We build lifting gear to order, each machine for a single customer. Steel stockholders keep asking for a motorized crane lifter that picks up whole packs of sheet with nobody at the pack.

1. Lift packs of loose steel sheet up to 15 t. EN 13155 applies: twice the rated load without permanent set.
2. Packs are 600 to 2,000 mm wide, 3 to 6 m long and up to 900 mm high. Each must be supported to within 1 m of its ends.
3. Packs stand on timbers 60 to 80 mm high, which end at least 150 mm inside the long sides.
4. The aisles beside the stacks are 450 mm wide, and the lifter must work inside them. Stacks also stand end to end, so nothing may project past the ends of a 3 m pack.
5. It hangs on the DIN 15401 No. 8 single hook of a 20 t crane. The seat suits a 90 mm round bar, and the hook's back is 162 mm from the seat's middle.
6. Own mass at most 4 t. The hook's seat may be at most 3.1 m above the underside of the sheets.
7. Power comes from the crane's cable reel: 400 V three-phase, 16 A, ending in a five-pole IEC 60309 connector.
8. Any change of pack width or length takes at most 20 s, by radio.
9. Neither a wrong command nor a power failure may release a hanging pack.
10. A stop button and a lockable main switch must be 0.6 to 1.9 m above the floor while the lifter stands at a pack.
11. The halls are dusty with mill scale. Sheets go on to painting, so no oil or grease may drip on them.
12. We expect to sell about 12 a year.

## Design

**What the pack asks for**

Fifteen tonnes is 147 kN, or 73.6 kN a side. Loose sheets can crown or sag, so I can't count on every support sharing. The worst case is the whole load on four outermost supports, near their tips: 36.8 kN each.

Squeezing the pack from the sides loses at once. At a friction of 0.2 each side needs 73.6 / 0.2 = 368 kN, which buckles thin loose sheet. A magnet can't be trusted with the lower sheets of a thick pack. So two legs close on the long sides and carry the pack from below. The feet are 40 mm thick and reach 100 mm under it, inside the 150 mm that the timbers leave free.

**Legs that slide, not swing**

Legs hinged at the beam, 1.2 m above their feet, would be simple. For 700 mm of travel a side they swing about 17 degrees each way, and the feet rise 52 mm. The 60 mm timbers leave only 20 mm over the feet. The legs therefore hang from carriages in a box girder that is slotted below.

The carriage pads are 250 mm apart, and the pack's edge always hangs between them, so a fully loaded carriage doesn't tip. I close the legs to 600 mm packs, where the carriage tails are 40 mm apart. Longer carriages would collide.

At 2,000 mm the load and the leg's own weight put about 66 kN m into the girder at the centre plates. The two 12 x 455 mm webs alone have 828 cm³, which gives 80 MPa.

**Reaching 6 m without sticking out at 3 m**

A fixed side beam long enough for 6 m packs is at least 4 m long, and projects 500 mm past each end of a 3 m pack. The feet must extend.

- Two bars end to end in one channel keep only 495 mm inside when run out. Their pads would be 320 mm apart, and the front ones would take 36.8 x (955 + 320) / 320 = 147 kN.
- Two bars side by side add 162 mm to the leg, and the aisle is lost.
- Two bars stacked can overlap. Their pads are 1,010 mm apart and the front ones take 36.8 x (955 + 1,010) / 1,010 = 72 kN.

I stack them. Each side beam is 2,580 mm long and 172 mm wide, with one bar out of each end. The second leg is the first turned half round, but for its opening rack.

Each bar is a 180 x 120 x 10 mm hot-finished tube in S690. Its bending moment is 36.8 kN x 955 mm = 35 kN m. With corner radii and pad screw holes taken off, about 250 cm³ remain: 140 MPa. S355 would carry that, with 177 for half its yield, but I estimate 185 MPa beside the sole plates and 250 MPa in compression at a weld's toe. Double load makes that 2 x 250 = 500 MPa, and S355 would yield there. S690 doesn't, even if the weld's heat costs it a tenth: 0.9 x 690 = 621 MPa. A thicker wall would add mass.

The foot's tip is about 217 mm from the bar's axis, so it also twists the bar with 8 kN m. That throws nearly all the 72 kN on the inner front pad, 15 MPa on 160 x 30 mm. Side pads set high and low stop the twist.

**Dry slideways**

Grease over sheet that will be painted is out, so everything slides on self-lubricating pads. The carriages get bronze with graphite plugs. The bars get fabric laminate with PTFE, which gives and lies flat under a bent, twisted bar where bronze would bear on one corner. Shims under the pads set the play.

**One motor keeps the legs symmetrical**

A left-and-right spindle would put a long greased thread above the sheets, and two motors would need synchronizing. One module 6 pinion of 18 teeth between two facing racks moves both legs equally.

The motor gives 7.5 N m x 160 x 0.45 = 540 N m. A friction limiter slips at 450 N m, which is 8.3 kN on the 54 mm pitch radius. The empty legs weigh about 1.1 t each by estimate. They lean outward, so their pads bear roughly twice the weight: 2 x 21.6 kN x 0.15 = 6.5 kN of friction. A roller behind each rack holds it in mesh.

Grease on these racks would drip through the girder's slot, and a tray under each would have to pass through the 12 mm between the pinion's tray and the carriages. So racks and pinion are hardened and run dry, on a bonded film of molybdenum disulphide. Even with all 8.3 kN on one rack the flanks see only about 590 MPa.

If one leg jams, the pinion pushes its shaft sideways with 8.9 kN. It overhangs the lower bearing by 142 mm and the bearings are 103 mm apart, so the lower one takes 21 kN. That is just inside the static rating of a 50 mm flange unit, about 23 kN, but a limiter that slips a tenth late uses up the margin. Its scatter has to come from the maker before release; if it is too wide, the lower bearing must be a stronger one.

**Four small bar drives**

Each bar has a 0.37 kW brake motor, an 80:1 worm gearbox, a 32:64 gear pair and a 40-tooth module 4 pinion. They give 2.5 x 80 x 0.5 x 2 x 0.95 / 0.08 = 2.4 kN. A clean bar of about 140 kg needs some 0.3 kN; the rest is for scale and dirt.

The bar racks run out into the open, over any sheets the lifter passes. So they, their pinions and the gear pairs also run dry, on the same film as the opening racks. At 2.4 kN their flanks see about 410 MPa at most, in the gear pairs.

**Holding on to the pack**

A sprung flap on each leg meets the pack's side and stops the closing. Three levers on one shaft are pushed down by the pack. Their switch is on only while all three are free, so a load, a cut lead or a lost supply blocks opening and bar travel. Opening also takes two buttons. Worm gears and spring-applied brakes hold everything without power.

**Hanging from the hook**

Two 30 mm cheeks carry a 90 mm pull pin of 42CrMo4 in bosses 160 mm apart. With 3.6 t of own weight the pin sees 182 kN, at most 8.9 kN m and 124 MPa. A 40 mm keeper pin stands 8 mm behind the hook's back, so a slack hook can't ride out. The bail lifts the hook clear of the raised drive housing.

**Made twelve at a time**

At this volume nothing earns a mould or a die. Plates up to 25 mm are laser cut and thicker ones plasma cut, then drilled in jigs and welded. Covers are folded sheet. Gears and racks are cut from bar or plate and mostly hardened. Welding pulls a girder out of true, so its bright slide strips go in once it is built, against a gauge bar. Motors, bearings, pads, switches and the IP55 cabinet are bought.

**Cables, assembly and service**

The supply passes a lockable isolator on its way to the cabinet behind the girder. An energy chain of 63 mm radius takes four cables, none over 8 mm, to each leg. Motor cables run unbroken, and the switch leads end in a junction box.

The bars go into their channels first. The legs then slide in through the girder's end windows, equally far from the middle. The pinion unit is lowered between the racks, and the upper bearing and gearmotor follow from above. Cabinet, cables and covers come last, then the proof load. When the bar pads have worn 2 mm, the hold-down screws and the shims under the pinion bearings must be reset. Where the flanks of racks or open gears show bare steel, the dry film is sprayed on again, with no sheets below; they never get grease.

**Check against the brief**

1. 15 t, and twice that without set: the bars hold by calculation, with 500 MPa at the worst weld's toe under double load against a yield of 690, or 621 after the weld's heat. Not shown yet are the channels: their 15 mm floors and 10 mm walls, which take the bar pads' forces, must be worked out at double load before release. So must fatigue at the bars' welds, which S690 doesn't ease: how many lifts a year should I count on? The whole lifter is still to be tested at double load.
2. Pack sizes: met. Widths are 600 to 2,000 mm, with 1,105 mm of height under the beam, and 6 m sheets overhang the feet by 798 mm.
3. Timbers: met on a level floor, but tightly. With the soles on the floor, a free load lever stands 54 mm high under a 60 mm gap.
4. Aisle and ends: met below the beam. The open leg needs 381 mm of aisle, and the lifter is about 2,830 mm long with its bars in. At narrow packs the 2.4 m beam reaches over the next stack, which must then stay below about 1.1 m. Do any of yours stand higher? The hook height leaves 3.1 - 2.76 = 0.34 m for raising the beam, but the main switch, and the stop button below it, would then have to sit lower on it.
5. Hook: met for No. 8. The keeper pin leaves no room for a larger one.
6. Mass: met, about 3.6 t with the pieces added up. Hook height: met, 2.76 m.
7. Supply: met. The motors draw 7 A running.
8. Time: met by calculation, 17 s for the legs and 11 s for the bars. When width and length both change, legs and bars must run at once, as the supply allows; in sequence they take 28 s. Bars stop by eye between their end switches, since there are no encoders.
9. No release: provided for in the circuit and gearing; to be tested.
10. Controls: met, at about 1.46 and 1.64 m.
11. Dust and drips: dust to be tested, and with it how long the dry film on the racks and open gears lasts in mill scale. Drips: not met yet. Slideways, racks and open gears all run without grease, but oil from a worn seal of the opening gearbox can run down its shaft and through the girder's slot. A drip tray under each gearbox must be added, and the back-up rollers need lip seals.
12. Twelve a year: met, with jigs and gauges but no moulds or dies.

design.py (build123d, millimetres) builds the pieces and their assembly, and ends with product, the parts list, where each made piece names the folder of its shop programs. Its other words: bodies: what moves as one, the first standing still; joins: how the copies of a body hold; joints: a tree, each at 0 in the pose drawn; stops: copies that meet at the end of a range; couples: gears, screws, belts and cables; springs: their two ends; cables: drawn only; order: each copy with the way it comes from, and how far; show: about six seconds of the product at work; stands: false if it is held, hung or bolted down; mounted: what a wall, door or bench holds; slings: cloth or cord fast to two bodies; carries: the load of its use; yearly: how many are made in a year; spec: the ratings, loads, sizes and flows of such a product; drives: what moves each axis; tools: tool points with their payload. Part 1 of 4:

FILE: design.py
"""Motorized sheet pack lifter for 15 t: two legs that open and close, and four extension bars with feet.

x runs along the cross beam and y along the sheets. On a leg, u counts outward from the side beam's inner face
and s counts along the side beam from its middle. The left leg is the right one turned half round.
Heights count from the soles of the shoes, which hang ABOVE_FLOOR when the pack's timbers touch the floor.
"""
import math
from collections import namedtuple

from build123d import *


# ---------------------------------------------------------------- duty
PAYLOAD_KG = 15000
PACK_W, PACK_L, PACK_H = 1400, 3000, 175
WIDTH_MIN, WIDTH_MAX = 600, 2000
TIMBER = 80  # under a pack; the shoes need 60 at least, to go in and to drop away from it
STROKE = 800  # of each extension bar
FLAP_FACE, SHOE_TIP = -35, -135  # u of the flap when the pack presses it, and of the tips of shoes and feet
LEG_AT = PACK_W / 2 - FLAP_FACE
CLEAR = FLAP_FACE - SHOE_TIP + 20  # the legs' travel that draws the shoes clear of a pack
OVERRUN = 8  # a travel switch trips so far before its hard stop
CLOSE, OPEN = (WIDTH_MIN - PACK_W) / 2 - OVERRUN, (WIDTH_MAX - PACK_W) / 2 + CLEAR + OVERRUN
GAP, WELDED_PLAY, FIT_UP = 0.5, 1, 1.5  # a side: of covers, of welded slideways, and of plates that go round a tube, tenon or weldment

# ---------------------------------------------------------------- cross beam
BEAM_END, END_T = 1200, 30
GIRDER_END = BEAM_END - END_T
CENTRE_IN, CENTRE_T = 205, 25
CENTRE_OUT = CENTRE_IN + CENTRE_T
PLATE_FOOT, PLATE_KNEE, SLOT_HALF = (360, 1145), 1285, 110
BEAM_HALF, BEAM_CREASE, BEAM_ROOF = 398, 1727, (284, 1943)
CENTRE_CREASE, CENTRE_ROOF = 2164, (319, 2268)
WINDOW_SHOULDER, WINDOW_NECK, WINDOW_TOP = 1530, 143, 1620
CABLE_WAY = (250, 1725, 1915)  # half width, sill and head of the centre plates' window
SIDE_WINDOW, HATCH = (275, 345, 1350, 1670), (740, 1120, -190, 110)  # the hatch also trims the balance
RAIL_W, RAIL_H, RAIL_WALL, RAIL_R, RAIL_Z = 100, 100, 8, 12, 1205
RAIL_TOP = RAIL_Z + RAIL_H
STRIP_W, STRIP_T, SIDE_STRIP_T, PAD_LANE = 60, 10, 5, 155
Pad = namedtuple("Pad", "piece shim length width screws")  # self-lubricating wear plates: no slideway needs grease
SLIDE_PAD, BAR_PAD = Pad("Slide pad", "Pad shim", 100, 50, (-30, 30)), Pad("Bar pad", "Bar shim", 160, 30, (-55, 55))
LINING_T, PAD_SEAT, PAD_BORE, PAD_BEVEL = 12, 4, 15, 1  # 3.6 can wear off before the screw heads
SHIM_T = 3  # each shim is picked at assembly to set its slideway's play
PAD_T = LINING_T + SHIM_T
POST_HALF, POST_T = 100, 20
RUNNER_W, RUNNER_H, RUNNER_WALL, RUNNER_R, RUNNER_TAIL = 100, 150, 10, 15, -315
RUNNER_Z = RAIL_TOP + STRIP_T + PAD_T
RUNNER_TOP, RUNNER_MID, RUNNER_SIDE = RUNNER_Z + RUNNER_H, RUNNER_Z + RUNNER_H / 2, POST_HALF + RUNNER_W
RUNNER_PADS = (-265, -15)  # the load hangs between them, and they stay on the ways at full width
WEB_IN, WEB_T, WEB_Z, CEILING = RUNNER_SIDE + PAD_T + WELDED_PLAY + SIDE_STRIP_T, 12, 1225, 1680
WEB_OUT, GIRDER_TOP, WINDOW_HALF = WEB_IN + WEB_T, CEILING + WEB_T, WEB_IN + FIT_UP
HOLD_W, HOLD_T, HOLD_Z = 90, 15, RUNNER_TOP + PAD_T + WELDED_PLAY
STOP_LUG, STOP_Z, STOP_D = (-300, -250, 15, 25), RUNNER_MID + 46, 16  # from, to, thickness, height
STOP_X = (LEG_AT + CLOSE + STOP_LUG[0] - STOP_D / 2, LEG_AT + OPEN + STOP_LUG[1] + STOP_D / 2)
STOP_BOSS, STOP_WAY = (40, 20), 17
LIMIT_X, LIMIT_Z = (STOP_X[0] + STOP_D / 2 + OVERRUN, STOP_X[1] - STOP_D / 2 - OVERRUN), 2 * RUNNER_MID - STOP_Z

# ---------------------------------------------------------------- bail
PIN_Z, PIN_D, PIN_BORE, PIN_ENDS = 2800, 90, 91, (-185, 310)  # takes a DIN 15401 single hook No. 8, for 20 t from class S on
HOOK_BACK = 162  # from the middle of that hook's seat
PIN_GROOVE, PIN_NOSE = (230, 12, 78), 8  # y, width, diameter
CHEEK_IN, CHEEK_T, CHEEK_TOP, CHEEK_R, CHEEK_WAIST, CHEEK_FLARE = 105, 30, 2990, 200, 2520, 20
CHEEK_OUT = CHEEK_IN + CHEEK_T
CHEEK_WINDOW = (103, 2395, 2462)
CHEEK_FOOT, TENON, CHEEK_LIGHTENING = 1950, (1980, 2120), (125, 2010, 2210)
BOSS_D, BOSS_T, BOSS_SPIGOT = 165, 25, 120
BOSS_L = 2 * BOSS_T + CHEEK_T
SLEEVE_D, SLEEVE_L = 114.3, 140  # bored like the bosses, it carries the drawn pin
PIN_PULL = CHEEK_OUT - BOSS_L + BOSS_T - PIN_ENDS[0]  # until its nose is in the rear boss
DOG_Y, DOG_D, DOG_L = 285, 12, 20  # the screw that keeps the drawn pin captive
RIB_X, RIB_T, RIB_OUT, RIB_Z, RIB_KNEE, RIB_TOP = 165, 20, 205, 2130, 2560, 2625
TIE_T = 20
KEEPER_X, KEEPER_D, KEEPER_SLEEVE = -190, 40, (48.3, 3.6, 140)
HANDLE_ROD, HANDLE_SPAN, HANDLE_REACH, HANDLE_R, HANDLE_PLATE = 16, 130, 70, 28, (170, 45, 10)
INLET_Z, INLET_EARS, INLET_MOUTH = 2565, 62, (0, 15, 130)
SHEAVE_Z, SHEAVE_D, SHEAVE_Y, CROSSHEAD_Z = 3335, 310, (45, 160), 3110

# ---------------------------------------------------------------- covers and cabinet
COVER_T, COVER_R, COVER_Z = 2, 2, 1313
LUG, LUG_T = 30, 10
BEAM_SCREW_Z, CENTRE_SCREW_Z, ROOF_SCREW_Y = (1360, 1690), (1368, 1743, 2120), 150
HOUSE_END, HOUSE_HALF, HOUSE_TOP, HOUSE_BEVEL, HOUSE_SEAM, HOUSE_T = 715, 413, 2323, 30, 1543, 4
HOUSE_SCREW_X = (CENTRE_OUT + HOUSE_T + LUG / 2, HOUSE_END - HOUSE_T - LUG / 2)
HOUSE_SCREWS = [(x, y, z) for x in HOUSE_SCREW_X for y, z in ((-HOUSE_HALF, 1572), (-HOUSE_HALF, 2060), (HOUSE_HALF, 2060))]
HOOD_Z, HOOD_TOP, HOOD_Y, HOOD_T = 1268, 2000, (WEB_OUT + GAP, 517), 4
CABINET_W, CABINET_H, CABINET_D, DOOR_D, CABINET_WALL = 800, 700, 230, 20, 1.5
CABINET_X, CABINET_Z = 645, 1635
MOUNT_D, MOUNT_H, MOUNT_AT, UPRIGHT = 30, 20, (350, 300), (50, 10, 690)
CABINET_Y = WEB_OUT + UPRIGHT[1] + MOUNT_H
LOCK_AT = (366, -45)
Station = namedtuple("Station", "z w h depth ears leads")  # a box on the left end plate, at a height where it is reached from the floor
STATION_Y, STOP_BOX, ISOLATOR = 310, Station(1420, 72, 72, 55, 46, (0,)), Station(1600, 100, 130, 85, 75, (-25, 25))
CONTACT_DEPTH = 40  # of the stop button's terminals, behind its collar
PANEL_Y, PANEL_T, PANEL_X, PANEL_Z, PANEL_SCREW_Z = CABINET_Y + 20, 5, (295, 993), (1305, 1800), (1485, 1650)
PANEL_SCREW_X = (320, 970)
DIN_X, DIN_Z, DIN_W, DIN_H = (300, 990), (1730, 1570, 1400), 35, 7.5  # EN 60715 rail
DIN_SCREW_X = (DIN_X[0] + 8, DIN_X[1] - 8)
TOWER_AT, TOWER_SCREWS, TOWER_BASE, LAMP_D, LAMP_H = (-470, 240), (-25, 25), 165, 60, 55
RECEIVER_Z, RECEIVER_SCREWS = 1520, (-90, 90)
SUPPLY_Y, GROMMET_HOLE = 185, 24
FRAME_EARTH, PANEL_EARTH, LEG_EARTH = (688, 130), (440, 1605), (180, 669)
EARTH_LUG_L, EARTH_LUG_T, EARTH_LUG_RISE = 18, 1, 3

# ---------------------------------------------------------------- opening drive
PINION_X, OPEN_MODULE, OPEN_TEETH, OPEN_FACE, BACKLASH = 410, 6, 18, 60, 0.2
OPEN_R = OPEN_MODULE * OPEN_TEETH / 2
SEAT_T, SEAT_U, SEAT_Y = 20, (-300, 0), (64, 110)  # the seat passes clear of the pinion's tips
RACK_W, RACK_H, RACK_Z = 60, 50, RUNNER_TOP + SEAT_T
RACK_BACK = OPEN_R - OPEN_MODULE + RACK_W
RACK_LINE, RACK_SCREWS, RACK_PINS = 86, (-275, -190, -110, -25), (-232, -68)
RACKS = {1: (-24, 23), -1: (-24, 61)}  # by leg: first and last tooth, counted from the one in mesh
PINION_Z = RACK_Z - 2  # the racks' tips rise when an empty leg leans on its pads
DRIVE_PLATE, DRIVE_T, PILLAR_AT, PILLAR_D, PILLAR_WALL, PILLAR_H = 340, 15, 150, 30, 8, 88
PILLARS = [(a * PILLAR_AT, b * PILLAR_AT) for a in (-1, 1) for b in (-1, 1)]
SHELF_Z = GIRDER_TOP + DRIVE_T + PILLAR_H
SHELF_TOP = SHELF_Z + DRIVE_T
TORQUE_ARM_T, TORQUE_X, BUSH_D, BUSH_H = 8, -140, 36, 25  # the gearmotor rides on its shaft; an arm and a rubber bush take its torque
BUSH_BORE, BUSH_CORE, BUSH_SLEEVE = 14, 25, 1.5  # the bore's play on its screw leaves the gearbox to find the shaft
GEARBOX_Z, GEARBOX_H, GEARBOX_SPIGOT = SHELF_TOP + 5 + TORQUE_ARM_T, 178, 90
GEARBOX_SCREWS = [(a * 87, b * 50) for a in (-1, 1) for b in (-1, 1)]
MOTOR_AT, MOTOR_PLUG = (50, -220), (165, -220, 200)
FLANGE_BEARING, FLANGE_T, FLANGE_HOLES, COLLAR_Z, RING_Z = 143, 16, 111, 47, 3  # UCF210
SHAFT_SPACER = (60, 4.5, GEARBOX_Z - SHELF_Z + RING_Z)
BEARING_SCREWS = [(a * FLANGE_HOLES / 2, b * FLANGE_HOLES / 2) for a in (-1, 1) for b in (-1, 1)]
SHAFT_D, SHAFT_SEAT, SHAFT_PLAY = 50, 45, 0.04
SHAFT_Z = (PINION_Z, GEARBOX_Z + GEARBOX_H)
ROLLER_D, ROLLER_POST_D, ROLLER_POST_Z = 35, 40, RACK_Z + RACK_H + 2  # KR35
STUD_D, STUD_L, STUD_PLAIN, ROLLER_NECK = 16, 32.5, 15.5, (32, 16)  # KR35: a plain h7 shank, then M16 x 1.5
ROLLER_Y = RACK_BACK + ROLLER_D / 2
Key = namedtuple("Key", "w h depth length")  # DIN 6885 A
PINION_KEY, GEARBOX_KEY, LONG_KEY, SHORT_KEY = Key(14, 9, 5.5, 50), Key(14, 9, 5.5, 100), Key(8, 7, 4, 50), Key(8, 7, 4, 32)
DOG_SLOT = Key(10, 0, 6, PIN_PULL + 10)
KEYWAY_PLAY = 0.3
PINION_KEY_Z, GEARBOX_KEY_Z = PINION_Z + OPEN_FACE / 2, SHAFT_Z[1] - GEARBOX_KEY.length / 2
BIG_WASHER, SMALL_WASHER = (65, 11, 6), (36, 9, 4)
GUARD_SHEET, STIRRUP_HALF, STIRRUP_LEG, STIRRUP_TRAY, STIRRUP_Z = 3, 125, 44, 58, PINION_Z - 3
SHROUD_D, SHAFT_SHOULDER = 140, PINION_Z + OPEN_FACE + GUARD_SHEET
CHAIN_Y, CHAIN_W, CHAIN_H, CHAIN_R, CHAIN_PITCH = 178, 50, 26, 63, 32  # 7.5 diameters of its thickest cable, and more
CHAIN_Z = CEILING - CHAIN_H - 2 * CHAIN_R
CHAIN_FIXED, CHAIN_MOVING, CHAIN_LOOP, CHAIN_SLOT = 820, 70, 555, (860, 940)
CHAIN_DROP = sum(CHAIN_SLOT) / 2
CHAIN_SCREWS, CHAIN_GRIP, CHAIN_WALL, CHAIN_FOOT = (CHAIN_Y - 12, CHAIN_Y + 12), 15, 1.5, 4
ARM_T, ARM_POST, ARM_SCREWS = 8, (152, 84, 120), (93, 111)

# ---------------------------------------------------------------- legs
SIDE_END, SIDE_W, WALL_T, FLOOR_T, FOOT_T = 1290, 172, 10, 15, 40
WALL_IN, BAR_U = SIDE_W - WALL_T, SIDE_W / 2
STOREY, ABOVE_FLOOR = 275, TIMBER - FOOT_T
LOW_FLOOR = FOOT_T + FLOOR_T
SIDE_TOP = LOW_FLOOR + 2 * STOREY
WALL_LIP, FLOOR_BEVEL = 10, 12  # room for the seams: the walls stand above the decks for a fillet, and the bottom plate is bevelled
WALL_TOP = SIDE_TOP + WALL_LIP
HIGH, LOW = -1, 1  # the ends of a leg, by the sign of y
FLOOR = {LOW: LOW_FLOOR, HIGH: LOW_FLOOR + STOREY}
BULKHEAD, BULKHEAD_T, BULKHEAD_LIP, LOW_BULKHEAD_TOP = 733, 12, 14, 770
BOX_S = BULKHEAD + BULKHEAD_T
BOX_W, BOX_H, BOX_SKIRT, BOX_T = 222, 395, 535, 3
BOX_BROW, JAMB_W, JAMB_T = 22, 20, 4  # the bands along the top and the inner edge of a box's end
PORTS = [(1010, 250), (-410, 290)]  # y and z of the plugged holes in the inner wall, at the lower channel
BOX_TOP = {end: z + STOREY + BOX_H for end, z in FLOOR.items()}
BOX_TOP_SCREWS, BOX_SIDE_SCREWS = (790, 1190), (60, 490)
VENT_U, VENT_DOWN, VENT_BLADES = 118, 115, 6  # the slots lie over 300 from the nearest gear, out of a finger's reach
BRACE_TOP, BRACE_ANGLE, BRACE_DEPTH, BRACE_U, BRACE_T = 970, 18, 135, 65, 10
WINDOW_Y, WINDOW_SILL, BRACE_SILL = (125, 590, 640), WALL_TOP, 700
POST_U, POST_WEB_U, POST_WEB_T, HAUNCH = 15, 50, 12, 100
POST_TOE, POST_LAP = 60, 12  # the post's sides land on the inner wall and lap down its face, behind the flap
DECK_T, CABLE_NOTCH = 20, (80, 690)
SHOE_TAPER, SHOE_ANGLE, SHOE_W, SHOE_Y = -40, 16, 200, (-1150, -250, 250, 1150)
LEAD_IN, LEAD_IN_ANGLE = 8, 30  # on top of each tip, for a pack that sags
GUARD_OUT, GUARD_Y, GUARD_T, GUARD_TOP = -30, 112, 15, 765
WEAR_S, WEAR_W, WEAR_RISE = 1262, 20, 260
DUCT_Y, DUCT_U, DUCT_TOP, DUCT_SCREWS = (135, 520), 154, 690, (160, 495)
DUCT_SCREW_Z = WINDOW_SILL + 18
JUNCTION_Y, JUNCTION_Z, JUNCTION_U, JUNCTION_EARS = (240, 400), (612, 686), 130, (200, 440)
JUNCTION_MID, GLAND_PITCH, GLAND_U = sum(JUNCTION_Z) / 2, 23, (91, 115)
CABLE_RISE, LEAD_U, LEAD_STEP = 110, 146, 11  # the cables' lanes in a box
CABLE_Z = {HIGH: SIDE_TOP + CABLE_RISE, LOW: JUNCTION_MID}
LEAD_SILL, CLIP_REACH, CLIP_RISE, CLIP_Z = JUNCTION_MID - GLAND_PITCH, 11, 4, (180, 500)  # the load switch's lead, behind the flap

# ---------------------------------------------------------------- extension bars and their drives
BAR_W, BAR_H, BAR_WALL, BAR_R, BAR_NOSE = 120, 180, 10, 15, 1397
CAP_W, CAP_H, CAP_T = 130, 200, 10
BAR_L, BAR_PADS = 2100, (-610, 400)
SOLE_L, SOLE_W, SOLE_T, BAR_LANES = 170, 136, 10, (-52, 52)  # the pads lie under the tube's webs and beside the channel's walls
SIDE_PADS = [(-1, 60), (1, -60)]  # side and height: the foot twists the bar's top inward and its bottom outward
BAR_Z = PAD_T + SOLE_T  # above the channel's floor
BAR_MID, BAR_TOP = BAR_Z + BAR_H / 2, BAR_Z + BAR_H
TAIL_H = STOREY - FLOOR_T - BAR_TOP - PAD_T  # the post and foot always press the tail against the ceiling
KEEP_S, KEEP_U, KEEP_D = 1110, (BAR_U - 36, BAR_U + 36), 20  # two screws hold a bar down, off its pinion, when it lands on its foot
KEEP_GAP = 1.5  # under the screws: a loaded bar twists freely until its side pads bear
HOME_GAP = 5
END_POST_S, END_POST_U, END_POST_T, END_POST_RISE, END_POST_BEVEL = (SIDE_END + HOME_GAP, 1370), (-20, 165), 15, 12, (45, 30)
END_STRIP_T, END_POST_PLAY = 10, 2
END_STRIP_U = (END_POST_U[0], END_POST_U[1] - END_STRIP_T)
FOOT_W, FOOT_HEEL = 120, 170
FOOT_S = END_POST_S[0] + FOOT_W / 2  # flush with the post's face that stops on the side beam
BAR_MODULE, BAR_RACK, BAR_RACK_H, BAR_RACK_TEETH, BAR_RACK_ENDS = 4, 40, 32, (-66, 4), (-20, 1270)
BAR_RACK_SCREWS, BAR_RACK_PINS, BAR_RACK_SEAT = (0, 32, 965, 1245), (1000, 1210), 21  # pinned at one end only, so that it takes none of the bar's bending
PINION_TEETH, WHEEL_TEETH, GEAR_TEETH, GEAR_FACE, GEAR_U, HUB_D = 40, 64, 32, 24, 182, 42
AXLE_S, AXLE_D, AXLE_H, PILLOW_BASE = 890, 25, 36.5, (140, 38)  # UCP205
PILLOW_SHIM = 2.5  # picked at assembly, so that the bar meets its hold-down screws before the rack bottoms in the pinion
AXLE_RISE = AXLE_H + PILLOW_SHIM
PILLOW_U, PILLOW_RING, PILLOW_HOLES, PILLOW_FOOT = (BAR_U - 47.5, BAR_U + 47.5), 34, (-52.5, 52.5), 15
HUB_U = (PILLOW_U[0] + PILLOW_RING / 2, PILLOW_U[1] - PILLOW_RING / 2)
AXLE_U = (PILLOW_U[0] - PILLOW_RING / 2, GEAR_U + GEAR_FACE)
AXLE_HEX, HEX_PLAY, HEX_PILOT, GEAR_HUB = 21, 0.1, 21.5, 10
SHORT_KEY_U = GEAR_U + (GEAR_FACE - GEAR_HUB) / 2
GEAR_CENTRES = BAR_MODULE * (WHEEL_TEETH + GEAR_TEETH) / 2
MOTOR_PLATE, MOTOR_PLATE_T, MOTOR_PAD_T, MOTOR_SPIGOT = (112, -75, 145), 12, 15, 60  # half length, foot and head
MOTOR_PLATE_SCREWS = [(-96, -55), (96, -55), (-45, 124), (45, 124)]
MOTOR_FLANGE_SCREWS = [(a * 53, b * 53) for a in (-1, 1) for b in (-1, 1)]
MOTOR_U, WORM_RISE, MOTOR_GLAND = WALL_T + MOTOR_PAD_T + MOTOR_PLATE_T, 63, (185, -76)
FLAG_L, FLAG_H, FLAG_T, SWITCH_U, BAR_STOP_U = 50, 51, 20, BAR_U - 36, BAR_U + 36
HOME_SWITCH_S, OUT_SWITCH_S, BAR_STOP_S = 1200, 795, 785
BAR_OUT = STROKE - HOME_GAP
FLAGS = [(SWITCH_U, HOME_SWITCH_S - OVERRUN + HOME_GAP + FLAG_L / 2), (SWITCH_U, OUT_SWITCH_S + OVERRUN - BAR_OUT - FLAG_L / 2), (BAR_STOP_U, BAR_STOP_S - STOP_D / 2 - BAR_OUT - FLAG_L / 2)]
COMB_S, COMB_W, COMB_TAB, COMB_PLAY, COMB_SCREWS = 1003, 132, 42, 4, [(-40, 28), (40, 28)]  # finger guard across a channel
SWITCH_D, SWITCH_L, SWITCH_NOSE = 18, 70, 15  # M18 x 1 barrel

# ---------------------------------------------------------------- closing flap and load lever
FLAP_T, FLAP_HALF, FLAP_Z, FLAP_EDGE, FLAP_HINGE, FLAP_EYE = 4, 101.5, (FOOT_T + 5, 1015), -5, (36, 1025), 22
FLAP_CHEEK_Z, FLAP_WINDOW, FLAP_STOP = 790, (4, 44, 820, 840), (30, 830)
FLAP_SPRING_Z, SPRING_GUIDE_L, FLAP_SWITCH_Z, FLAP_SWITCH_FACE = 660, 60, 760, -25
Pin = namedtuple("Pin", "d grip groove clip clip_d mouth")  # with two DIN 6799 clips
LEVER_T, LEVER_LUG_T, LEVER_PIVOT, LEVER_HUB = 15, 10, (80, 20), 16
LEVER_Y, LEVER_SHAFT_D, LEVER_SHAFT_END, CROSS_PIN_D = (-1030, 0, 1030), 16, 1040, 5  # three levers on one shaft: any of them reports a load
LEVER_Z, LEVER_BACK, LEVER_TAIL, LEVER_LOBE, LEVER_SPRING_U, LEVER_SEAT = 10, 33, 147, 39, 128, 20
LEVER_CREST, LEVER_WAIST, LEVER_TIP_Z = (-88, -80), 28, 16  # the ramp rises at 27 degrees
LOAD_SWITCH_D, LOAD_SWITCH_L, LOAD_SWITCH_U, LOAD_SWITCH_Z = 12, 60, -12, 42.5  # M12 x 1 barrel: 1.5 from the free lever, 9.5 from the pressed one
SWITCH_LUG_Z, SPRING_POCKET = 65, (17, 5)
FLAP_PIN = Pin(16, 2 * (FLAP_HALF + FLAP_T + GAP), 12, 1.3, 23, 10.45)
PIN_END, CLIP_PLAY = 4, 0.05
Coil = namedtuple("Coil", "wire outer turns free fitted")
FLAP_SPRING = Coil(2.5, 24, 14, 125, POST_WEB_U - FLAP_FACE - FLAP_T)
LEVER_SPRING = Coil(2, 16, 5, 36, FOOT_T + SPRING_POCKET[1] - LEVER_SEAT)

X, Y, Z = Vector(1, 0, 0), Vector(0, 1, 0), Vector(0, 0, 1)
CUT = Mode.SUBTRACT
PITCH = {4: 0.7, 5: 0.8, 6: 1, 8: 1.25, 10: 1.5, 12: 1.75, 14: 2, 16: 2, 20: 2.5}
SLOPE = math.tan(math.radians(BRACE_ANGLE))
FLANK = math.radians(20)


def brace_line(y, below=0):
    """The height of a brace's back at y, or of a line so far below it."""
    return BRACE_TOP - below - (y - POST_HALF) * SLOPE


# ================================================================ drilled holes
Bore = namedtuple("Bore", "at along d depth pitch through finish")


def drilled(at, along, d, depth, finish=""):
    """A plain hole; finish is "reamed", or "flat" for a blind one with a flat floor."""
    return Bore(Vector(at), along, d, depth, 0, finish != "flat", finish)


def tapped(at, along, d, depth, through=True, pitch=0):
    return Bore(Vector(at), along, d, depth, pitch or PITCH[d], through, "")


def deck_holes(end):
    """In the plate over a bar's mouth: pillow blocks, two switches, the finger guard, the hold-down screws and the stop screw."""
    down = lambda u, s, d, pitch=0: tapped((u, end * s, FLOOR_T), -Z, d, FLOOR_T, pitch=pitch)
    return [*(down(u, AXLE_S + s, 10) for u in PILLOW_U for s in PILLOW_HOLES), *(down(SWITCH_U, s, SWITCH_D, 1) for s in (HOME_SWITCH_S, OUT_SWITCH_S)),
            *(down(BAR_U + u, COMB_S + s, 5) for u, s in COMB_SCREWS), *(down(u, KEEP_S, KEEP_D) for u in KEEP_U), drilled((BAR_STOP_U, end * BAR_STOP_S, FLOOR_T), -Z, STOP_WAY, FLOOR_T)]


def box_entries(end):
    """u, z and thread of the glands in a bulkhead: motor cable, home switch, out switch."""
    return [(VENT_U, CABLE_Z[end], 16), (LEAD_U, CABLE_Z[end] + LEAD_STEP, 12), (LEAD_U, CABLE_Z[end] - LEAD_STEP, 12)]


def bulkhead_holes(end):
    return [tapped((u, z, BULKHEAD_T), -Z, d, BULKHEAD_T, pitch=1.5) for u, z, d in box_entries(end)]


def pad_holes(pad, centre, along, wall, through=True):
    """For a pad that lies along x."""
    return [tapped(Vector(centre) + X * k, along, 8, wall, through) for k in pad.screws]


def end_holes(ends, d, depth):
    return [tapped((0, 0, ends[0]), Z, d, depth, False), tapped((0, 0, ends[1]), -Z, d, depth, False)]


END_PLATE_HOLES = [*(tapped((k * BEAM_HALF, z, END_T / 2), -X * k, 8, 14, False) for k in (-1, 1) for z in BEAM_SCREW_Z),
                   tapped((ROOF_SCREW_Y, BEAM_ROOF[1], END_T / 2), -Y, 8, 14, False)]
STATION_HOLES = [*(tapped((-STATION_Y - y, box.z, 0), Z, d, END_T, pitch=1.5) for box, d in ((STOP_BOX, 12), (ISOLATOR, 20)) for y in box.leads),
                 *(tapped((-STATION_Y, box.z + k * box.ears, END_T), -Z, 5, 12, False) for box in (STOP_BOX, ISOLATOR) for k in (-1, 1))]
REAR_WEB_HOLES = [drilled((-x, STOP_Z, WEB_T), -Z, STOP_WAY, WEB_T) for x in STOP_X]
FRONT_WEB_HOLES = [*(drilled((x, STOP_Z, WEB_T), -Z, STOP_WAY, WEB_T) for x in STOP_X), *(tapped((x, LIMIT_Z, WEB_T), -Z, SWITCH_D, WEB_T, pitch=1) for x in LIMIT_X)]
GIRDER_TOP_HOLES = [*(tapped((PINION_X + x, y, WEB_T), -Z, 12, WEB_T) for x, y in PILLARS), tapped((*FRAME_EARTH, WEB_T), -Z, 5, WEB_T),
                    *(drilled((k * (CHAIN_FIXED - CHAIN_GRIP), k * y, WEB_T), -Z, 4.5, WEB_T) for k in (-1, 1) for y in CHAIN_SCREWS)]
LUG_HOLES = [tapped((0, 0, 0), Z, 8, LUG_T)]
STOP_BOSS_HOLES = [tapped((0, 0, STOP_BOSS[1]), -Z, STOP_D, STOP_BOSS[1])]
UPRIGHT_HOLES = [tapped((0, k * MOUNT_AT[1], UPRIGHT[1]), -Z, 8, UPRIGHT[1]) for k in (-1, 1)]
SLEEVE_HOLES = [tapped(way * (SLEEVE_D / 2) + Z * (y - CHEEK_OUT - BOSS_T), -way, d, (SLEEVE_D - PIN_BORE) / 2 + 1) for way, y, d in ((Y, PIN_GROOVE[0], 10), (X, DOG_Y, DOG_D))]
PANEL_HOLES = [tapped((*at, PANEL_T), -Z, 5, PANEL_T) for at in (PANEL_EARTH, *((x, z) for x in DIN_SCREW_X for z in DIN_Z))]
PILLAR_HOLES = [drilled((x, y, DRIVE_T), -Z, 13.5, DRIVE_T) for x, y in PILLARS]
BEARING_HOLES = [tapped((x, y, 0), Z, 14, DRIVE_T) for x, y in BEARING_SCREWS]
BEARING_PLATE_HOLES = [*PILLAR_HOLES, *BEARING_HOLES, *(drilled((0, k * ROLLER_Y, DRIVE_T), -Z, 16.5, DRIVE_T) for k in (-1, 1))]
GEARBOX_PLATE_HOLES = [*PILLAR_HOLES, *BEARING_HOLES, tapped((TORQUE_X, 0, DRIVE_T), -Z, 12, DRIVE_T)]
TORQUE_ARM_HOLES = [drilled((x, y, TORQUE_ARM_T), -Z, 13.5, TORQUE_ARM_T) for x, y in GEARBOX_SCREWS]
RACK_HOLES = [*(drilled((u, RACK_LINE, RACK_H), -Z, 13.5, RACK_H) for u in RACK_SCREWS), *(drilled((u, RACK_LINE, RACK_H), -Z, 10, RACK_H) for u in RACK_PINS)]
SEAT_HOLES = [*(tapped((u, RACK_LINE, SEAT_T), -Z, 12, SEAT_T) for u in RACK_SCREWS), *(drilled((u, RACK_LINE, SEAT_T), -Z, 10, SEAT_T) for u in RACK_PINS)]
ARM_U = (ARM_POST[0] + SIDE_W) / 2
ARM_HOLES = [*(tapped((CHAIN_MOVING - CHAIN_GRIP, y, ARM_T), -Z, 5, ARM_T) for y in CHAIN_SCREWS), *(drilled((ARM_U, y, ARM_T), -Z, 9, ARM_T) for y in ARM_SCREWS)]
ARM_POST_HOLES = [tapped((y, CHAIN_Z - ARM_T, ARM_U - ARM_POST[0]), -Y, 8, 14, False) for y in ARM_SCREWS]
RUNNER_LANE = PAD_LANE - POST_HALF - RUNNER_W / 2
RUNNER_HOLES = [hole for u in RUNNER_PADS for at, along in (((u, RUNNER_LANE, RUNNER_H / 2), -Z), ((u, RUNNER_LANE, -RUNNER_H / 2), Z), ((u, RUNNER_W / 2, 0), -Y))
                for hole in pad_holes(SLIDE_PAD, at, along, RUNNER_WALL)]
BAR_HOLES = [*(hole for s in BAR_PADS for k in (-1, 1) for _, z in SIDE_PADS for hole in pad_holes(BAR_PAD, (s, k * BAR_W / 2, z), -Y * k, BAR_WALL)),
             *(tapped((s, 0, BAR_H / 2), -Z, 10, BAR_WALL) for s in BAR_RACK_SCREWS), *(drilled((s, 0, BAR_H / 2), -Z, 10, BAR_WALL) for s in BAR_RACK_PINS)]
BAR_RACK_HOLES = [*(drilled((s, BAR_RACK_H, BAR_RACK / 2), -Y, 18, BAR_RACK_H - BAR_RACK_SEAT, "flat") for s in BAR_RACK_SCREWS),
                  *(drilled((s, BAR_RACK_H, BAR_RACK / 2), -Y, d, BAR_RACK_H) for spots, d in ((BAR_RACK_SCREWS, 11), (BAR_RACK_PINS, 10)) for s in spots)]
SOLE_HOLES = [hole for y in BAR_LANES for hole in pad_holes(BAR_PAD, (0, y, 0), Z, SOLE_T)]
TAIL_HOLES = [hole for y in BAR_LANES for hole in pad_holes(BAR_PAD, (0, y, TAIL_H), -Z, 15, False)]
BOTTOM_HOLES = [drilled((LEVER_SPRING_U, 0, 0), Z, *SPRING_POCKET, "flat")]
INNER_WALL_HOLES = [*(tapped((CLIP_REACH, z, 0), Z, 5, WALL_T) for z in CLIP_Z), *(tapped((*at, 0), Z, 10, WALL_T) for at in PORTS)]
SHOE_HOLES = [drilled((LEVER_PIVOT[0], k * SHOE_W / 2, LEVER_PIVOT[1]), -Y * k, LEVER_SHAFT_D + 4, SHOE_W / 2) for k in (-1, 1)]
SWITCH_LUG_HOLES = [tapped((LOAD_SWITCH_U, 0, LUG_T), -Z, LOAD_SWITCH_D, LUG_T, pitch=1)]
CHEEK_HOLES = [drilled((*FLAP_HINGE, POST_T), -Z, FLAP_PIN.d + 0.2, POST_T, "reamed"), tapped((*FLAP_STOP, POST_T), -Z, 8, POST_T)]
POST_WEB_HOLES = [tapped((0, FLAP_SPRING_Z, 0), Z, 10, POST_WEB_T), tapped((0, FLAP_SWITCH_Z, 0), Z, SWITCH_D, POST_WEB_T, pitch=1), tapped((0, LEAD_SILL, 0), Z, 12, POST_WEB_T, pitch=1.5)]
JUNCTION_HOLES = [tapped((y, JUNCTION_MID, BRACE_T), -Z, 5, BRACE_T) for y in JUNCTION_EARS]
BRACE_HOLES = [tapped((*LEG_EARTH, 0), Z, 5, BRACE_T)]
MOTOR_PAD_HOLES = [tapped((*at, MOTOR_PAD_T), -Z, 10, MOTOR_PAD_T) for at in MOTOR_PLATE_SCREWS]
MOTOR_PLATE_HOLES = [*(drilled((*at, MOTOR_PLATE_T), -Z, 11, MOTOR_PLATE_T) for at in MOTOR_PLATE_SCREWS), *(drilled((*at, MOTOR_PLATE_T), -Z, 9, MOTOR_PLATE_T) for at in MOTOR_FLANGE_SCREWS)]
LEVER_HOLES = [drilled((*LEVER_PIVOT, LEVER_T), -Z, LEVER_SHAFT_D + 0.2, LEVER_T, "reamed"), tapped((LEVER_SPRING_U, LEVER_SEAT, LEVER_T / 2), -Y, 5, LEVER_SEAT - LEVER_Z),
               drilled((LEVER_PIVOT[0], LEVER_PIVOT[1] - LEVER_HUB, LEVER_T / 2), Y, CROSS_PIN_D, 2 * LEVER_HUB)]
LEVER_LUG_HOLES = [drilled((*LEVER_PIVOT, LEVER_LUG_T), -Z, LEVER_SHAFT_D + 0.5, LEVER_LUG_T)]
LEVER_SHAFT_HOLES = [drilled((0, LEVER_SHAFT_D / 2, y), -Y, CROSS_PIN_D, LEVER_SHAFT_D) for y in LEVER_Y]
HOOK_PIN_HOLES = [tapped((0, 0, PIN_ENDS[1]), -Z, 16, 26, False)]
KEEPER_ENDS = (-CHEEK_OUT - KEEPER_SLEEVE[2], CHEEK_OUT)
KEEPER_HOLES = end_holes(KEEPER_ENDS, 10, 24)
SHAFT_HOLES = end_holes(SHAFT_Z, 10, 22)
AXLE_HOLES = end_holes(AXLE_U, 8, 15)
ROLLER_POST_HOLES = [tapped((0, 0, ROLLER_POST_Z), Z, STUD_D, 36, False, 1.5), tapped((0, 0, GIRDER_TOP), -Z, 16, 30, False)]


# ================================================================ sketching and feature helpers
def blend(a, b, c, r):
    """Start, middle and end of the arc of radius r that rounds the corner b between a and c."""
    p, q = (a - b).normalized(), (c - b).normalized()
    half = math.radians(p.get_angle(q)) / 2
    return b + p * (r / math.tan(half)), b + (p + q).normalized() * (r / math.sin(half) - r), b + q * (r / math.tan(half))


def outline(*corners):
    """A face through corners (x, y), or (x, y, r) where one is rounded."""
    if sum(a[0] * b[1] - a[1] * b[0] for a, b in zip(corners, corners[1:] + corners[:1])) < 0:
        corners = corners[::-1]
    at = [Vector(*c[:2]) for c in corners]
    runs = [blend(at[k - 1], at[k], at[(k + 1) % len(at)], c[2]) if len(c) > 2 else (at[k],) for k, c in enumerate(corners)]
    edges = []
    for run, following in zip(runs, runs[1:] + runs[:1]):
        if len(run) > 1:
            edges.append(Edge.make_three_point_arc(*run))
        if (run[-1] - following[0]).length > 1e-6:
            edges.append(Edge.make_line(run[-1], following[0]))
    return Face(Wire(edges))


def span(x0, x1, y0, y1, r=0):
    """A rectangle between its limits."""
    return outline(*((x, y, r) if r else (x, y) for x, y in ((x0, y0), (x1, y0), (x1, y1), (x0, y1))))


def both(*half):
    """Corners of one half, followed by their mirror images in x."""
    return (*half, *((-c[0], *c[1:]) for c in half[::-1]))


def folded(path, t, r):
    """The section of a sheet that lies on the left of path, bent to the inside radius r."""
    at = [Vector(*p) for p in path]
    left = [Z.cross((b - a).normalized()) for a, b in zip(at, at[1:])]
    near, far = [path[0]], [tuple(at[0] + left[0] * t)[:2]]
    for k in range(1, len(at) - 1):
        turns_right = left[k - 1].cross(left[k]).Z < 0
        mitre = at[k] + (left[k - 1] + left[k]) * (t / (1 + left[k - 1].dot(left[k])))
        near.append((*path[k], r if turns_right else r + t))
        far.append((mitre.X, mitre.Y, r + t if turns_right else r))
    return outline(*near, path[-1], tuple(at[-1] + left[-1] * t)[:2], *far[::-1])


def facing(at, way, x_dir=None):
    """A place whose z axis points that way."""
    return Plane(origin=Vector(at), x_dir=x_dir, z_dir=way).location


def rod(at, way, d, length, mode=Mode.ADD):
    add(Solid.make_cylinder(d / 2, length, Plane(origin=Vector(at), z_dir=way)), mode=mode)


def block(x0, x1, y0, y1, z0, z1, mode=Mode.ADD):
    add(Solid.make_box(abs(x1 - x0), abs(y1 - y0), abs(z1 - z0), Plane((min(x0, x1), min(y0, y1), min(z0, z1)))), mode=mode)


def slab(face, z0, z1, plane=Plane.XY, mode=Mode.ADD):
    """Extrudes a face between two levels of a plane."""
    extrude(plane.offset(z0) * face, z1 - z0, dir=plane.z_dir, mode=mode)


def hexagon(across, z0, z1, mode=Mode.ADD):
    r = across / math.sqrt(3)
    slab(outline(*((r * math.cos(k * math.pi / 3), r * math.sin(k * math.pi / 3)) for k in range(6))), z0, z1, mode=mode)


def turned(*profile, mode=Mode.ADD):
    """Revolves corners (diameter, z) about z."""
    revolve(Plane.XZ * outline(*((d / 2, *rest) for d, *rest in profile)), Axis.Z, mode=mode)


def core_depth(hole):
    """How deep the tap drill goes in a blind hole."""
    return hole.depth + 3 * hole.pitch


def core_d(hole):
    d = hole.d - hole.pitch
    return round(d + 0.01, 1) if d <= 13 else d


def drill(holes):
    tools = []
    for hole in holes:
        plane = Plane(origin=hole.at, z_dir=hole.along)
        tools.append(Solid.make_cylinder(hole.d / 2, hole.depth, plane))
        if hole.pitch and not hole.through:
            r = core_d(hole) / 2
            tools += [Solid.make_cylinder(r, core_depth(hole), plane), Solid.make_cone(r, 0, 0.6 * r, plane.offset(core_depth(hole)))]
    add(tools, mode=CUT)


def gear_face(m, teeth):
    """Involute teeth of 20 degrees with the root that a hob leaves; one tooth lies on +x."""
    r, depth, nose, involute = m * teeth / 2, 1.25 * m, 0.2 * m, lambda a: math.tan(a) - a
    polar = lambda q, a: Vector(q * math.cos(a), q * math.sin(a))
    tip = math.pi * m / 4 - depth * math.tan(FLANK) + BACKLASH / 2 - nose * math.tan(math.pi / 4 - FLANK / 2)
    root = []
    for k in range(7):
        lean = (math.pi / 2 - FLANK) * math.sin(k * math.pi / 12)
        roll = (depth - nose) * math.tan(lean)
        along, level = roll + nose * math.sin(lean), r - depth + nose * (1 - math.cos(lean))
        root.append((math.hypot(along, level), (tip - roll) / r + math.atan(along / level)))
    radii = [root[-1][0] + (r + m - root[-1][0]) * (k / 4) ** 1.5 for k in range(1, 5)]
    flank = [root[-1], *((q, (math.pi * m / 2 + BACKLASH) / (2 * r) - involute(FLANK) + involute(math.acos(r * math.cos(FLANK) / q))) for q in radii)]
    step, edges = 2 * math.pi / teeth, []
    for k in range(teeth):
        gap = (k + 0.5) * step
        edges += [Edge.make_spline([polar(q, gap + side * a) for q, a in curve]) for side in (-1, 1) for curve in (root, flank)]
        edges.append(Edge.make_three_point_arc(*(polar(r - depth, gap + j * root[0][1]) for j in (-1, 0, 1))))
        edges.append(Edge.make_three_point_arc(*(polar(r + m, k * step + j * (step / 2 - flank[-1][1])) for j in (-1, 0, 1))))
    return Face(Wire(edges))


def rack_face(m, gaps, line, back, ends=None):
    """A rack along x with its pitch line at y = line, its back at y = back and a tooth gap at each of gaps."""
    p, up, lean = math.pi * m, math.copysign(1, line - back), math.tan(FLANK)
    teeth = [(x + side * (p / 4 + h * lean), line + up * h) for x in gaps for side, h in ((-1, m), (-1, -1.25 * m), (1, -1.25 * m), (1, m))]
    first, last = ends or (gaps[0] - p / 2, gaps[-1] + p / 2)
    return outline((first, back), (first, line + up * m), *teeth, (last, line + up * m), (last, back))


def key_seat(key, d, z, length=0):
    """Mills a keyway on the +x side of a shaft along z."""
    slab(span(-key.w / 2, key.w / 2, z - key.length / 2, z + key.length / 2 + length, key.w / 2), d / 2 - key.depth, d, Plane.YZ, CUT)


def keyway_to(key, d):
    return d / 2 - key.depth + key.h + KEYWAY_PLAY


def led_in_bore(d, z0, z1, lead=1):
    turned((0, z0), (d + 2 * lead, z0), (d, z0 + lead), (d, z1 - lead), (d + 2 * lead, z1), (0, z1), mode=CUT)


def keyed_bore(key, d, z0, z1):
    led_in_bore(d, z0, z1)
    block(0, keyway_to(key, d), -key.w / 2, key.w / 2, z0, z1, CUT)


def box_tube(w, h, wall, r, x0, x1):
    slab(span(-w / 2, w / 2, -h / 2, h / 2, r), x0, x1, Plane.YZ)
    slab(span(wall - w / 2, w / 2 - wall, wall - h / 2, h / 2 - wall, r - wall), x0, x1, Plane.YZ, CUT)


def round_tube(d, wall, length):
    with BuildPart() as part:
        with BuildSketch():
            Circle(d / 2)
            Circle(d / 2 - wall, mode=CUT)
        extrude(amount=length)
    return part.part


def plate(face, t, holes=()):
    """A flat piece: its outline, its thickness, then its drilled holes."""
    with BuildPart() as part:
        with BuildSketch():
            add(face)
        extrude(amount=t)
        if holes:
            drill(holes)
    return part.part


# ================================================================ cross beam
def make_end_plate():
    """Its window lets the carriage in, and its slot lets the leg post through."""
    with BuildPart() as part:
        with BuildSketch():
            add(outline(*both((*PLATE_FOOT, 15), (BEAM_HALF, PLATE_KNEE, 60), (BEAM_HALF, BEAM_CREASE, 10), (*BEAM_ROOF, 10))))
            add(outline((-SLOT_HALF, PLATE_FOOT[1]), (SLOT_HALF, PLATE_FOOT[1]), (SLOT_HALF, RAIL_TOP, 8), (WINDOW_HALF, RAIL_TOP, 8), (WINDOW_HALF, WINDOW_TOP, 15),
                        (-WINDOW_NECK, WINDOW_TOP, 15), (-WINDOW_NECK, WINDOW_SHOULDER, 8), (-WINDOW_HALF, WINDOW_SHOULDER, 15), (-WINDOW_HALF, RAIL_TOP, 8), (-SLOT_HALF, RAIL_TOP, 8)), mode=CUT)
        extrude(amount=END_T)
        drill(END_PLATE_HOLES)
    return part.part


def make_left_end_plate():
    """The end plate with holes for the stop button's box and the isolator."""
    with BuildPart() as part:
        add(make_end_plate())
        drill(STATION_HOLES)
    return part.part


def make_centre_plate():
    """It reaches round under the girder, whose plates and rails are each set against the edge of its opening, and takes the tenons of the bail cheeks."""
    half = BEAM_HALF + COVER_T
    with BuildPart() as part:
        with BuildSketch():
            add(outline(*both((*PLATE_FOOT, 15), (half, PLATE_KNEE, 60), (half, CENTRE_CREASE, 10), (CENTRE_ROOF[0], CENTRE_ROOF[1] + COVER_T, 10))))
            add(outline(*both((SLOT_HALF, PLATE_FOOT[1]), (SLOT_HALF, RAIL_Z), (WEB_OUT, RAIL_Z, 12), (WEB_OUT, GIRDER_TOP))), mode=CUT)
            add(span(-CABLE_WAY[0], CABLE_WAY[0], *CABLE_WAY[1:], 25), mode=CUT)
            for k in (-1, 1):
                add(span(k * (CHEEK_IN - FIT_UP), k * (CHEEK_OUT + FIT_UP), TENON[0] - FIT_UP, TENON[1] + FIT_UP), mode=CUT)
                add(span(k * SIDE_WINDOW[0], k * SIDE_WINDOW[1], *SIDE_WINDOW[2:], 25), mode=CUT)
        extrude(amount=CENTRE_T)
    return part.part


def make_front_web():
    return plate(span(-GIRDER_END, GIRDER_END, WEB_Z, CEILING), WEB_T, FRONT_WEB_HOLES)


def make_rear_web():
    return plate(span(-GIRDER_END, GIRDER_END, WEB_Z, CEILING), WEB_T, REAR_WEB_HOLES)


def make_girder_top():
    half, way = WEB_IN + WEB_T / 2, FLANGE_BEARING / 2 + 4
    with BuildPart() as part:
        with BuildSketch():
            Rectangle(2 * GIRDER_END, 2 * half)
            add(span(PINION_X - way, PINION_X + way, -way, way, 12), mode=CUT)
            add(span(*HATCH, 40), mode=CUT)
            with Locations((PINION_X, ROLLER_Y), (PINION_X, -ROLLER_Y)):
                Circle(ROLLER_POST_D / 2 + 4, mode=CUT)
            for k in (-1, 1):
                add(span(k * CHAIN_SLOT[0], k * CHAIN_SLOT[1], k * (CHAIN_Y - 22), k * (CHAIN_Y + 22), 10), mode=CUT)
        extrude(amount=WEB_T)
        drill(GIRDER_TOP_HOLES)
    return part.part


def make_rail_tube():
    with BuildPart() as part:
        box_tube(RAIL_W, RAIL_H, RAIL_WALL, RAIL_R, -GIRDER_END, GIRDER_END)
    return part.part


def way_strip(width, t):
    """It runs out through both end windows, so that the pads stay on it at full width."""
    return plate(span(-BEAM_END, BEAM_END, -width / 2, width / 2), t)


def make_slide_strip():
    return way_strip(STRIP_W, STRIP_T)


def make_side_strip():
    return way_strip(STRIP_W, SIDE_STRIP_T)


def make_hold_down_bar():
    return way_strip(HOLD_W, HOLD_T)


def make_lug():
    return plate(span(-LUG / 2, LUG / 2, -LUG / 2, LUG / 2), LUG_T, LUG_HOLES)


def make_stop_boss():
    with BuildPart() as part:
        rod((0, 0, 0), Z, *STOP_BOSS)
        drill(STOP_BOSS_HOLES)
    return part.part


# ================================================================ bail
def make_bail_cheek():
    shoulder = CENTRE_IN + (CHEEK_TOP - CHEEK_WAIST) * math.tan(math.radians(CHEEK_FLARE))
    with BuildPart() as part:
        with BuildSketch():
            add(outline(*both((CENTRE_IN, CHEEK_FOOT), (CENTRE_IN, TENON[0]), (CENTRE_OUT, TENON[0]), (CENTRE_OUT, TENON[1]), (CENTRE_IN, TENON[1]),
                              (CENTRE_IN, CHEEK_WAIST, 150), (shoulder, CHEEK_TOP, CHEEK_R))))
            add(span(-CHEEK_WINDOW[0], *CHEEK_WINDOW, 10), mode=CUT)
            add(span(-CHEEK_LIGHTENING[0], *CHEEK_LIGHTENING, 40), mode=CUT)
            with Locations((0, PIN_Z)):
                Circle(BOSS_SPIGOT / 2 + GAP, mode=CUT)
            with Locations((KEEPER_X, PIN_Z)):
                Circle(KEEPER_D / 2 + 1, mode=CUT)
        extrude(amount=CHEEK_T)
    return part.part


def make_bail_rib():
    return plate(outline((CHEEK_OUT, RIB_Z), (RIB_OUT, RIB_Z, 10), (RIB_OUT, RIB_KNEE, 30), (CHEEK_OUT + 25, RIB_TOP, 10), (CHEEK_OUT, RIB_TOP)), RIB_T)


def make_bail_tie():
    return plate(span(-CENTRE_IN, CENTRE_IN, -CHEEK_IN, CHEEK_IN), TIE_T)


def make_pin_boss():
    """A flanged bush through the cheek; two of them leave 160 for the hook."""
    with BuildPart() as part:
        turned((PIN_BORE + 4, 0), (BOSS_D - 4, 0), (BOSS_D, 2), (BOSS_D, BOSS_T), (BOSS_SPIGOT, BOSS_T), (BOSS_SPIGOT, BOSS_L - 2), (BOSS_SPIGOT - 4, BOSS_L),
               (PIN_BORE + 4, BOSS_L), (PIN_BORE, BOSS_L - 2), (PIN_BORE, 2))
    return part.part

def make_pin_sleeve():
    with BuildPart() as part:
        rod((0, 0, 0), Z, SLEEVE_D, SLEEVE_L)
        led_in_bore(PIN_BORE, 0, SLEEVE_L, 2)
        drill(SLEEVE_HOLES)
    return part.part


def make_keeper_sleeve():
    return round_tube(*KEEPER_SLEEVE)


def make_hook_pin():
    """The ring groove locks it home; the closed slot, in the plane where it doesn't bend, ends the pull."""
    (nose, tail), (at, width, root) = PIN_ENDS, PIN_GROOVE
    with BuildPart() as part:
        turned((0, nose), (PIN_D - 2 * PIN_NOSE, nose), (PIN_D, nose + 2 * PIN_NOSE), (PIN_D, at - width / 2), (root, at - width / 2), (root, at + width / 2),
               (PIN_D, at + width / 2), (PIN_D, tail - 2), (PIN_D - 4, tail), (0, tail))
        drill(HOOK_PIN_HOLES)
        key_seat(DOG_SLOT, PIN_D, DOG_Y - PIN_PULL / 2)
    return part.part


def chamfered_shaft(d, ends, holes, lead=1):
    with BuildPart() as part:
        turned((0, ends[0]), (d - 2 * lead, ends[0]), (d, ends[0] + lead), (d, ends[1] - lead), (d - 2 * lead, ends[1]), (0, ends[1]))
        drill(holes)
    return part.part


def make_keeper_pin():
    """It stays in place behind the hook's back, so that a slack hook can't slide off the hook pin."""
    return chamfered_shaft(KEEPER_D, KEEPER_ENDS, KEEPER_HOLES)


def make_handle_plate():
    length, width, t = HANDLE_PLATE
    with BuildPart() as part:
        with BuildSketch():
            RectangleRounded(width, length, 12)
            Circle(8.75, mode=CUT)
        extrude(amount=t)
    return part.part


def make_handle():
    half = HANDLE_SPAN / 2
    with BuildPart() as part:
        with BuildLine(Plane.YZ):
            FilletPolyline((-half, 0), (-half, HANDLE_REACH), (half, HANDLE_REACH), (half, 0), radius=HANDLE_R)
        with BuildSketch():
            with Locations((0, -half)):
                Circle(HANDLE_ROD / 2)
        sweep()
    return part.part


# ================================================================ covers, drawn across the beam and extruded along it
BEAM_PATH = [(-BEAM_HALF, COVER_Z), (-BEAM_HALF, BEAM_CREASE), (-BEAM_ROOF[0], BEAM_ROOF[1])]
HOUSE_ROOF = both((-HOUSE_HALF + HOUSE_BEVEL, HOUSE_TOP), (-HOUSE_HALF, HOUSE_TOP - HOUSE_BEVEL))
END_SCREW_X = BEAM_END - END_T / 2
LEFT_SCREWS = [(x, k * BEAM_HALF, z) for x in (-END_SCREW_X, -CENTRE_OUT - LUG / 2) for k in (-1, 1) for z in BEAM_SCREW_Z]
RIGHT_SCREWS = [(x, -BEAM_HALF, z) for x in (END_SCREW_X, HOUSE_END + LUG / 2) for z in BEAM_SCREW_Z]
CENTRE_SCREWS = [(k * (CENTRE_IN - LUG / 2), -BEAM_HALF, z) for k in (-1, 1) for z in CENTRE_SCREW_Z]


def wall_holes(spots, d=10):
    """Holes in a cover's upright faces, at places (x, y, z) of the frame."""
    for x, y, z in spots:
        rod((y, z, x), X * math.copysign(1, y), d, COVER_T, CUT)


def make_left_cover():
    with BuildPart() as part:
        slab(folded([*BEAM_PATH, *((-y, z) for y, z in BEAM_PATH[::-1])], COVER_T, COVER_R), -BEAM_END, -CENTRE_OUT - GAP)
        wall_holes(LEFT_SCREWS)
        for x, y, d in ((-END_SCREW_X, -ROOF_SCREW_Y, 10), (*TOWER_AT, GROMMET_HOLE), *((TOWER_AT[0] + k, TOWER_AT[1], 5.5) for k in TOWER_SCREWS)):
            rod((y, BEAM_ROOF[1], x), Y, d, COVER_T, CUT)
    return part.part


def make_right_cover():
    """Its rear edge turns up in front of the cabinet's hood."""
    back = WEB_OUT - 1
    with BuildPart() as part:
        slab(folded([*BEAM_PATH, (back, BEAM_ROOF[1]), (back, HOOD_TOP)], COVER_T, COVER_R), HOUSE_END + GAP, BEAM_END)
        wall_holes(RIGHT_SCREWS)
        rod((ROOF_SCREW_Y, BEAM_ROOF[1], END_SCREW_X), Y, 10, COVER_T, CUT)
    return part.part


def make_centre_panel():
    with BuildPart() as part:
        slab(folded([(-BEAM_HALF, COVER_Z), (-BEAM_HALF, CENTRE_CREASE), (-CENTRE_ROOF[0], CENTRE_ROOF[1]), (-CHEEK_OUT - 8, CENTRE_ROOF[1])], COVER_T, COVER_R), GAP - CENTRE_IN, CENTRE_IN - GAP)
        for k in (-1, 1):
            block(-RIB_OUT - 2, 0, CENTRE_ROOF[1], CENTRE_ROOF[1] + COVER_T, k * (RIB_X - RIB_T / 2 - 8), k * (RIB_X + RIB_T / 2 + 8), CUT)
        wall_holes(CENTRE_SCREWS)
    return part.part


def make_rear_panel():
    """The centre panel with holes for the supply cable and the radio receiver."""
    with BuildPart() as part:
        add(make_centre_panel())
        rod((-SUPPLY_Y, CENTRE_ROOF[1], 0), Y, GROMMET_HOLE, COVER_T, CUT)
        wall_holes([(0, -BEAM_HALF, RECEIVER_Z + k) for k in RECEIVER_SCREWS], 5.5)
        wall_holes([(0, -BEAM_HALF, RECEIVER_Z)], GROMMET_HOLE)
    return part.part


def make_drive_cover():
    with BuildPart() as part:
        slab(folded([(-HOUSE_HALF, HOUSE_SEAM), HOUSE_ROOF[1], HOUSE_ROOF[0], HOUSE_ROOF[3], HOUSE_ROOF[2], (HOUSE_HALF, HOOD_TOP + 3)], COVER_T, COVER_R), CENTRE_OUT + GAP, HOUSE_END)
        wall_holes(HOUSE_SCREWS)
    return part.part


def house_top():
    return [(-HOUSE_HALF, COVER_Z), *((*HOUSE_ROOF[k], 6) for k in (1, 0, 3, 2)), (HOUSE_HALF, HOOD_TOP)]


def make_drive_wall():
    return plate(outline(*house_top(), (WEB_OUT, HOOD_TOP), (WEB_OUT, GIRDER_TOP), (-WEB_OUT, GIRDER_TOP), (-WEB_OUT, COVER_Z)), HOUSE_T)


def make_drive_arch():
    """Closes the step between the centre plate and the raised cover."""
    arch = both((HOUSE_HALF - 110, CENTRE_ROOF[1] - 25, 20), (HOUSE_HALF - 40, CENTRE_CREASE - 15, 20))
    return plate(outline(*house_top(), (arch[1][0], HOOD_TOP), arch[1], arch[0], arch[3], arch[2], (arch[2][0], COVER_Z)), HOUSE_T)


def make_drive_skirt():
    return plate(span(CENTRE_OUT + HOUSE_T, HOUSE_END - HOUSE_T, COVER_Z, HOUSE_SEAM + 10), BOX_T)


def make_cabinet_hood():
    """One of two like halves, about the middle of the hood."""
    x, z = (GIRDER_END - CENTRE_OUT) / 2 - HOOD_T, (HOOD_TOP - HOOD_Z) / 2
    with BuildPart() as part:
        slab(folded([(-x, z - HOOD_T), (x, z - HOOD_T), (x, -z)], HOOD_T, HOOD_T), 0, HOOD_Y[1] - HOOD_Y[0])
    return part.part


def make_cabinet_upright():
    w, t, h = UPRIGHT
    return plate(span(-w / 2, w / 2, -h / 2, h / 2), t, UPRIGHT_HOLES)


def make_mounting_plate():
    with BuildPart() as part:
        with BuildSketch():
            add(span(*PANEL_X, *PANEL_Z, 5))
            with Locations(*((x, z) for x in PANEL_SCREW_X for z in PANEL_SCREW_Z)):
                Circle(4.5, mode=CUT)
        extrude(amount=PANEL_T)
        drill(PANEL_HOLES)
    return part.part


# ================================================================ opening drive
def drive_plate(holes, windows=()):
    with BuildPart() as part:
        with BuildSketch():
            RectangleRounded(DRIVE_PLATE, DRIVE_PLATE, 20)
            Circle(SHAFT_D / 2 + 10, mode=CUT)
            if windows:
                with Locations(*windows):
                    Circle(13, mode=CUT)
        extrude(amount=DRIVE_T)
        drill(holes)
    return part.part


def make_bearing_plate():
    return drive_plate(BEARING_PLATE_HOLES)


def make_gearbox_plate():
    """The heads of the torque arm's screws hang free in its windows."""
    return drive_plate(GEARBOX_PLATE_HOLES, GEARBOX_SCREWS)


def make_torque_arm():
    """Its round eye bears on the steel sleeve of the bush."""
    half, tip = GEARBOX_SCREWS[-1][0] + 18, TORQUE_X - 32
    with BuildPart() as part:
        with BuildSketch():
            add(outline((half, -68, 15), (half, 68, 15), (-half, 68, 15), (tip, 22, 20), (tip, -22, 20), (-half, -68, 15)))
            Circle((GEARBOX_SPIGOT + GAP) / 2, mode=CUT)
            with Locations((TORQUE_X, 0)):
                Circle((BUSH_D + GAP) / 2, mode=CUT)
        extrude(amount=TORQUE_ARM_T)
        drill(TORQUE_ARM_HOLES)
    return part.part


def make_shaft_spacer():
    return round_tube(*SHAFT_SPACER)
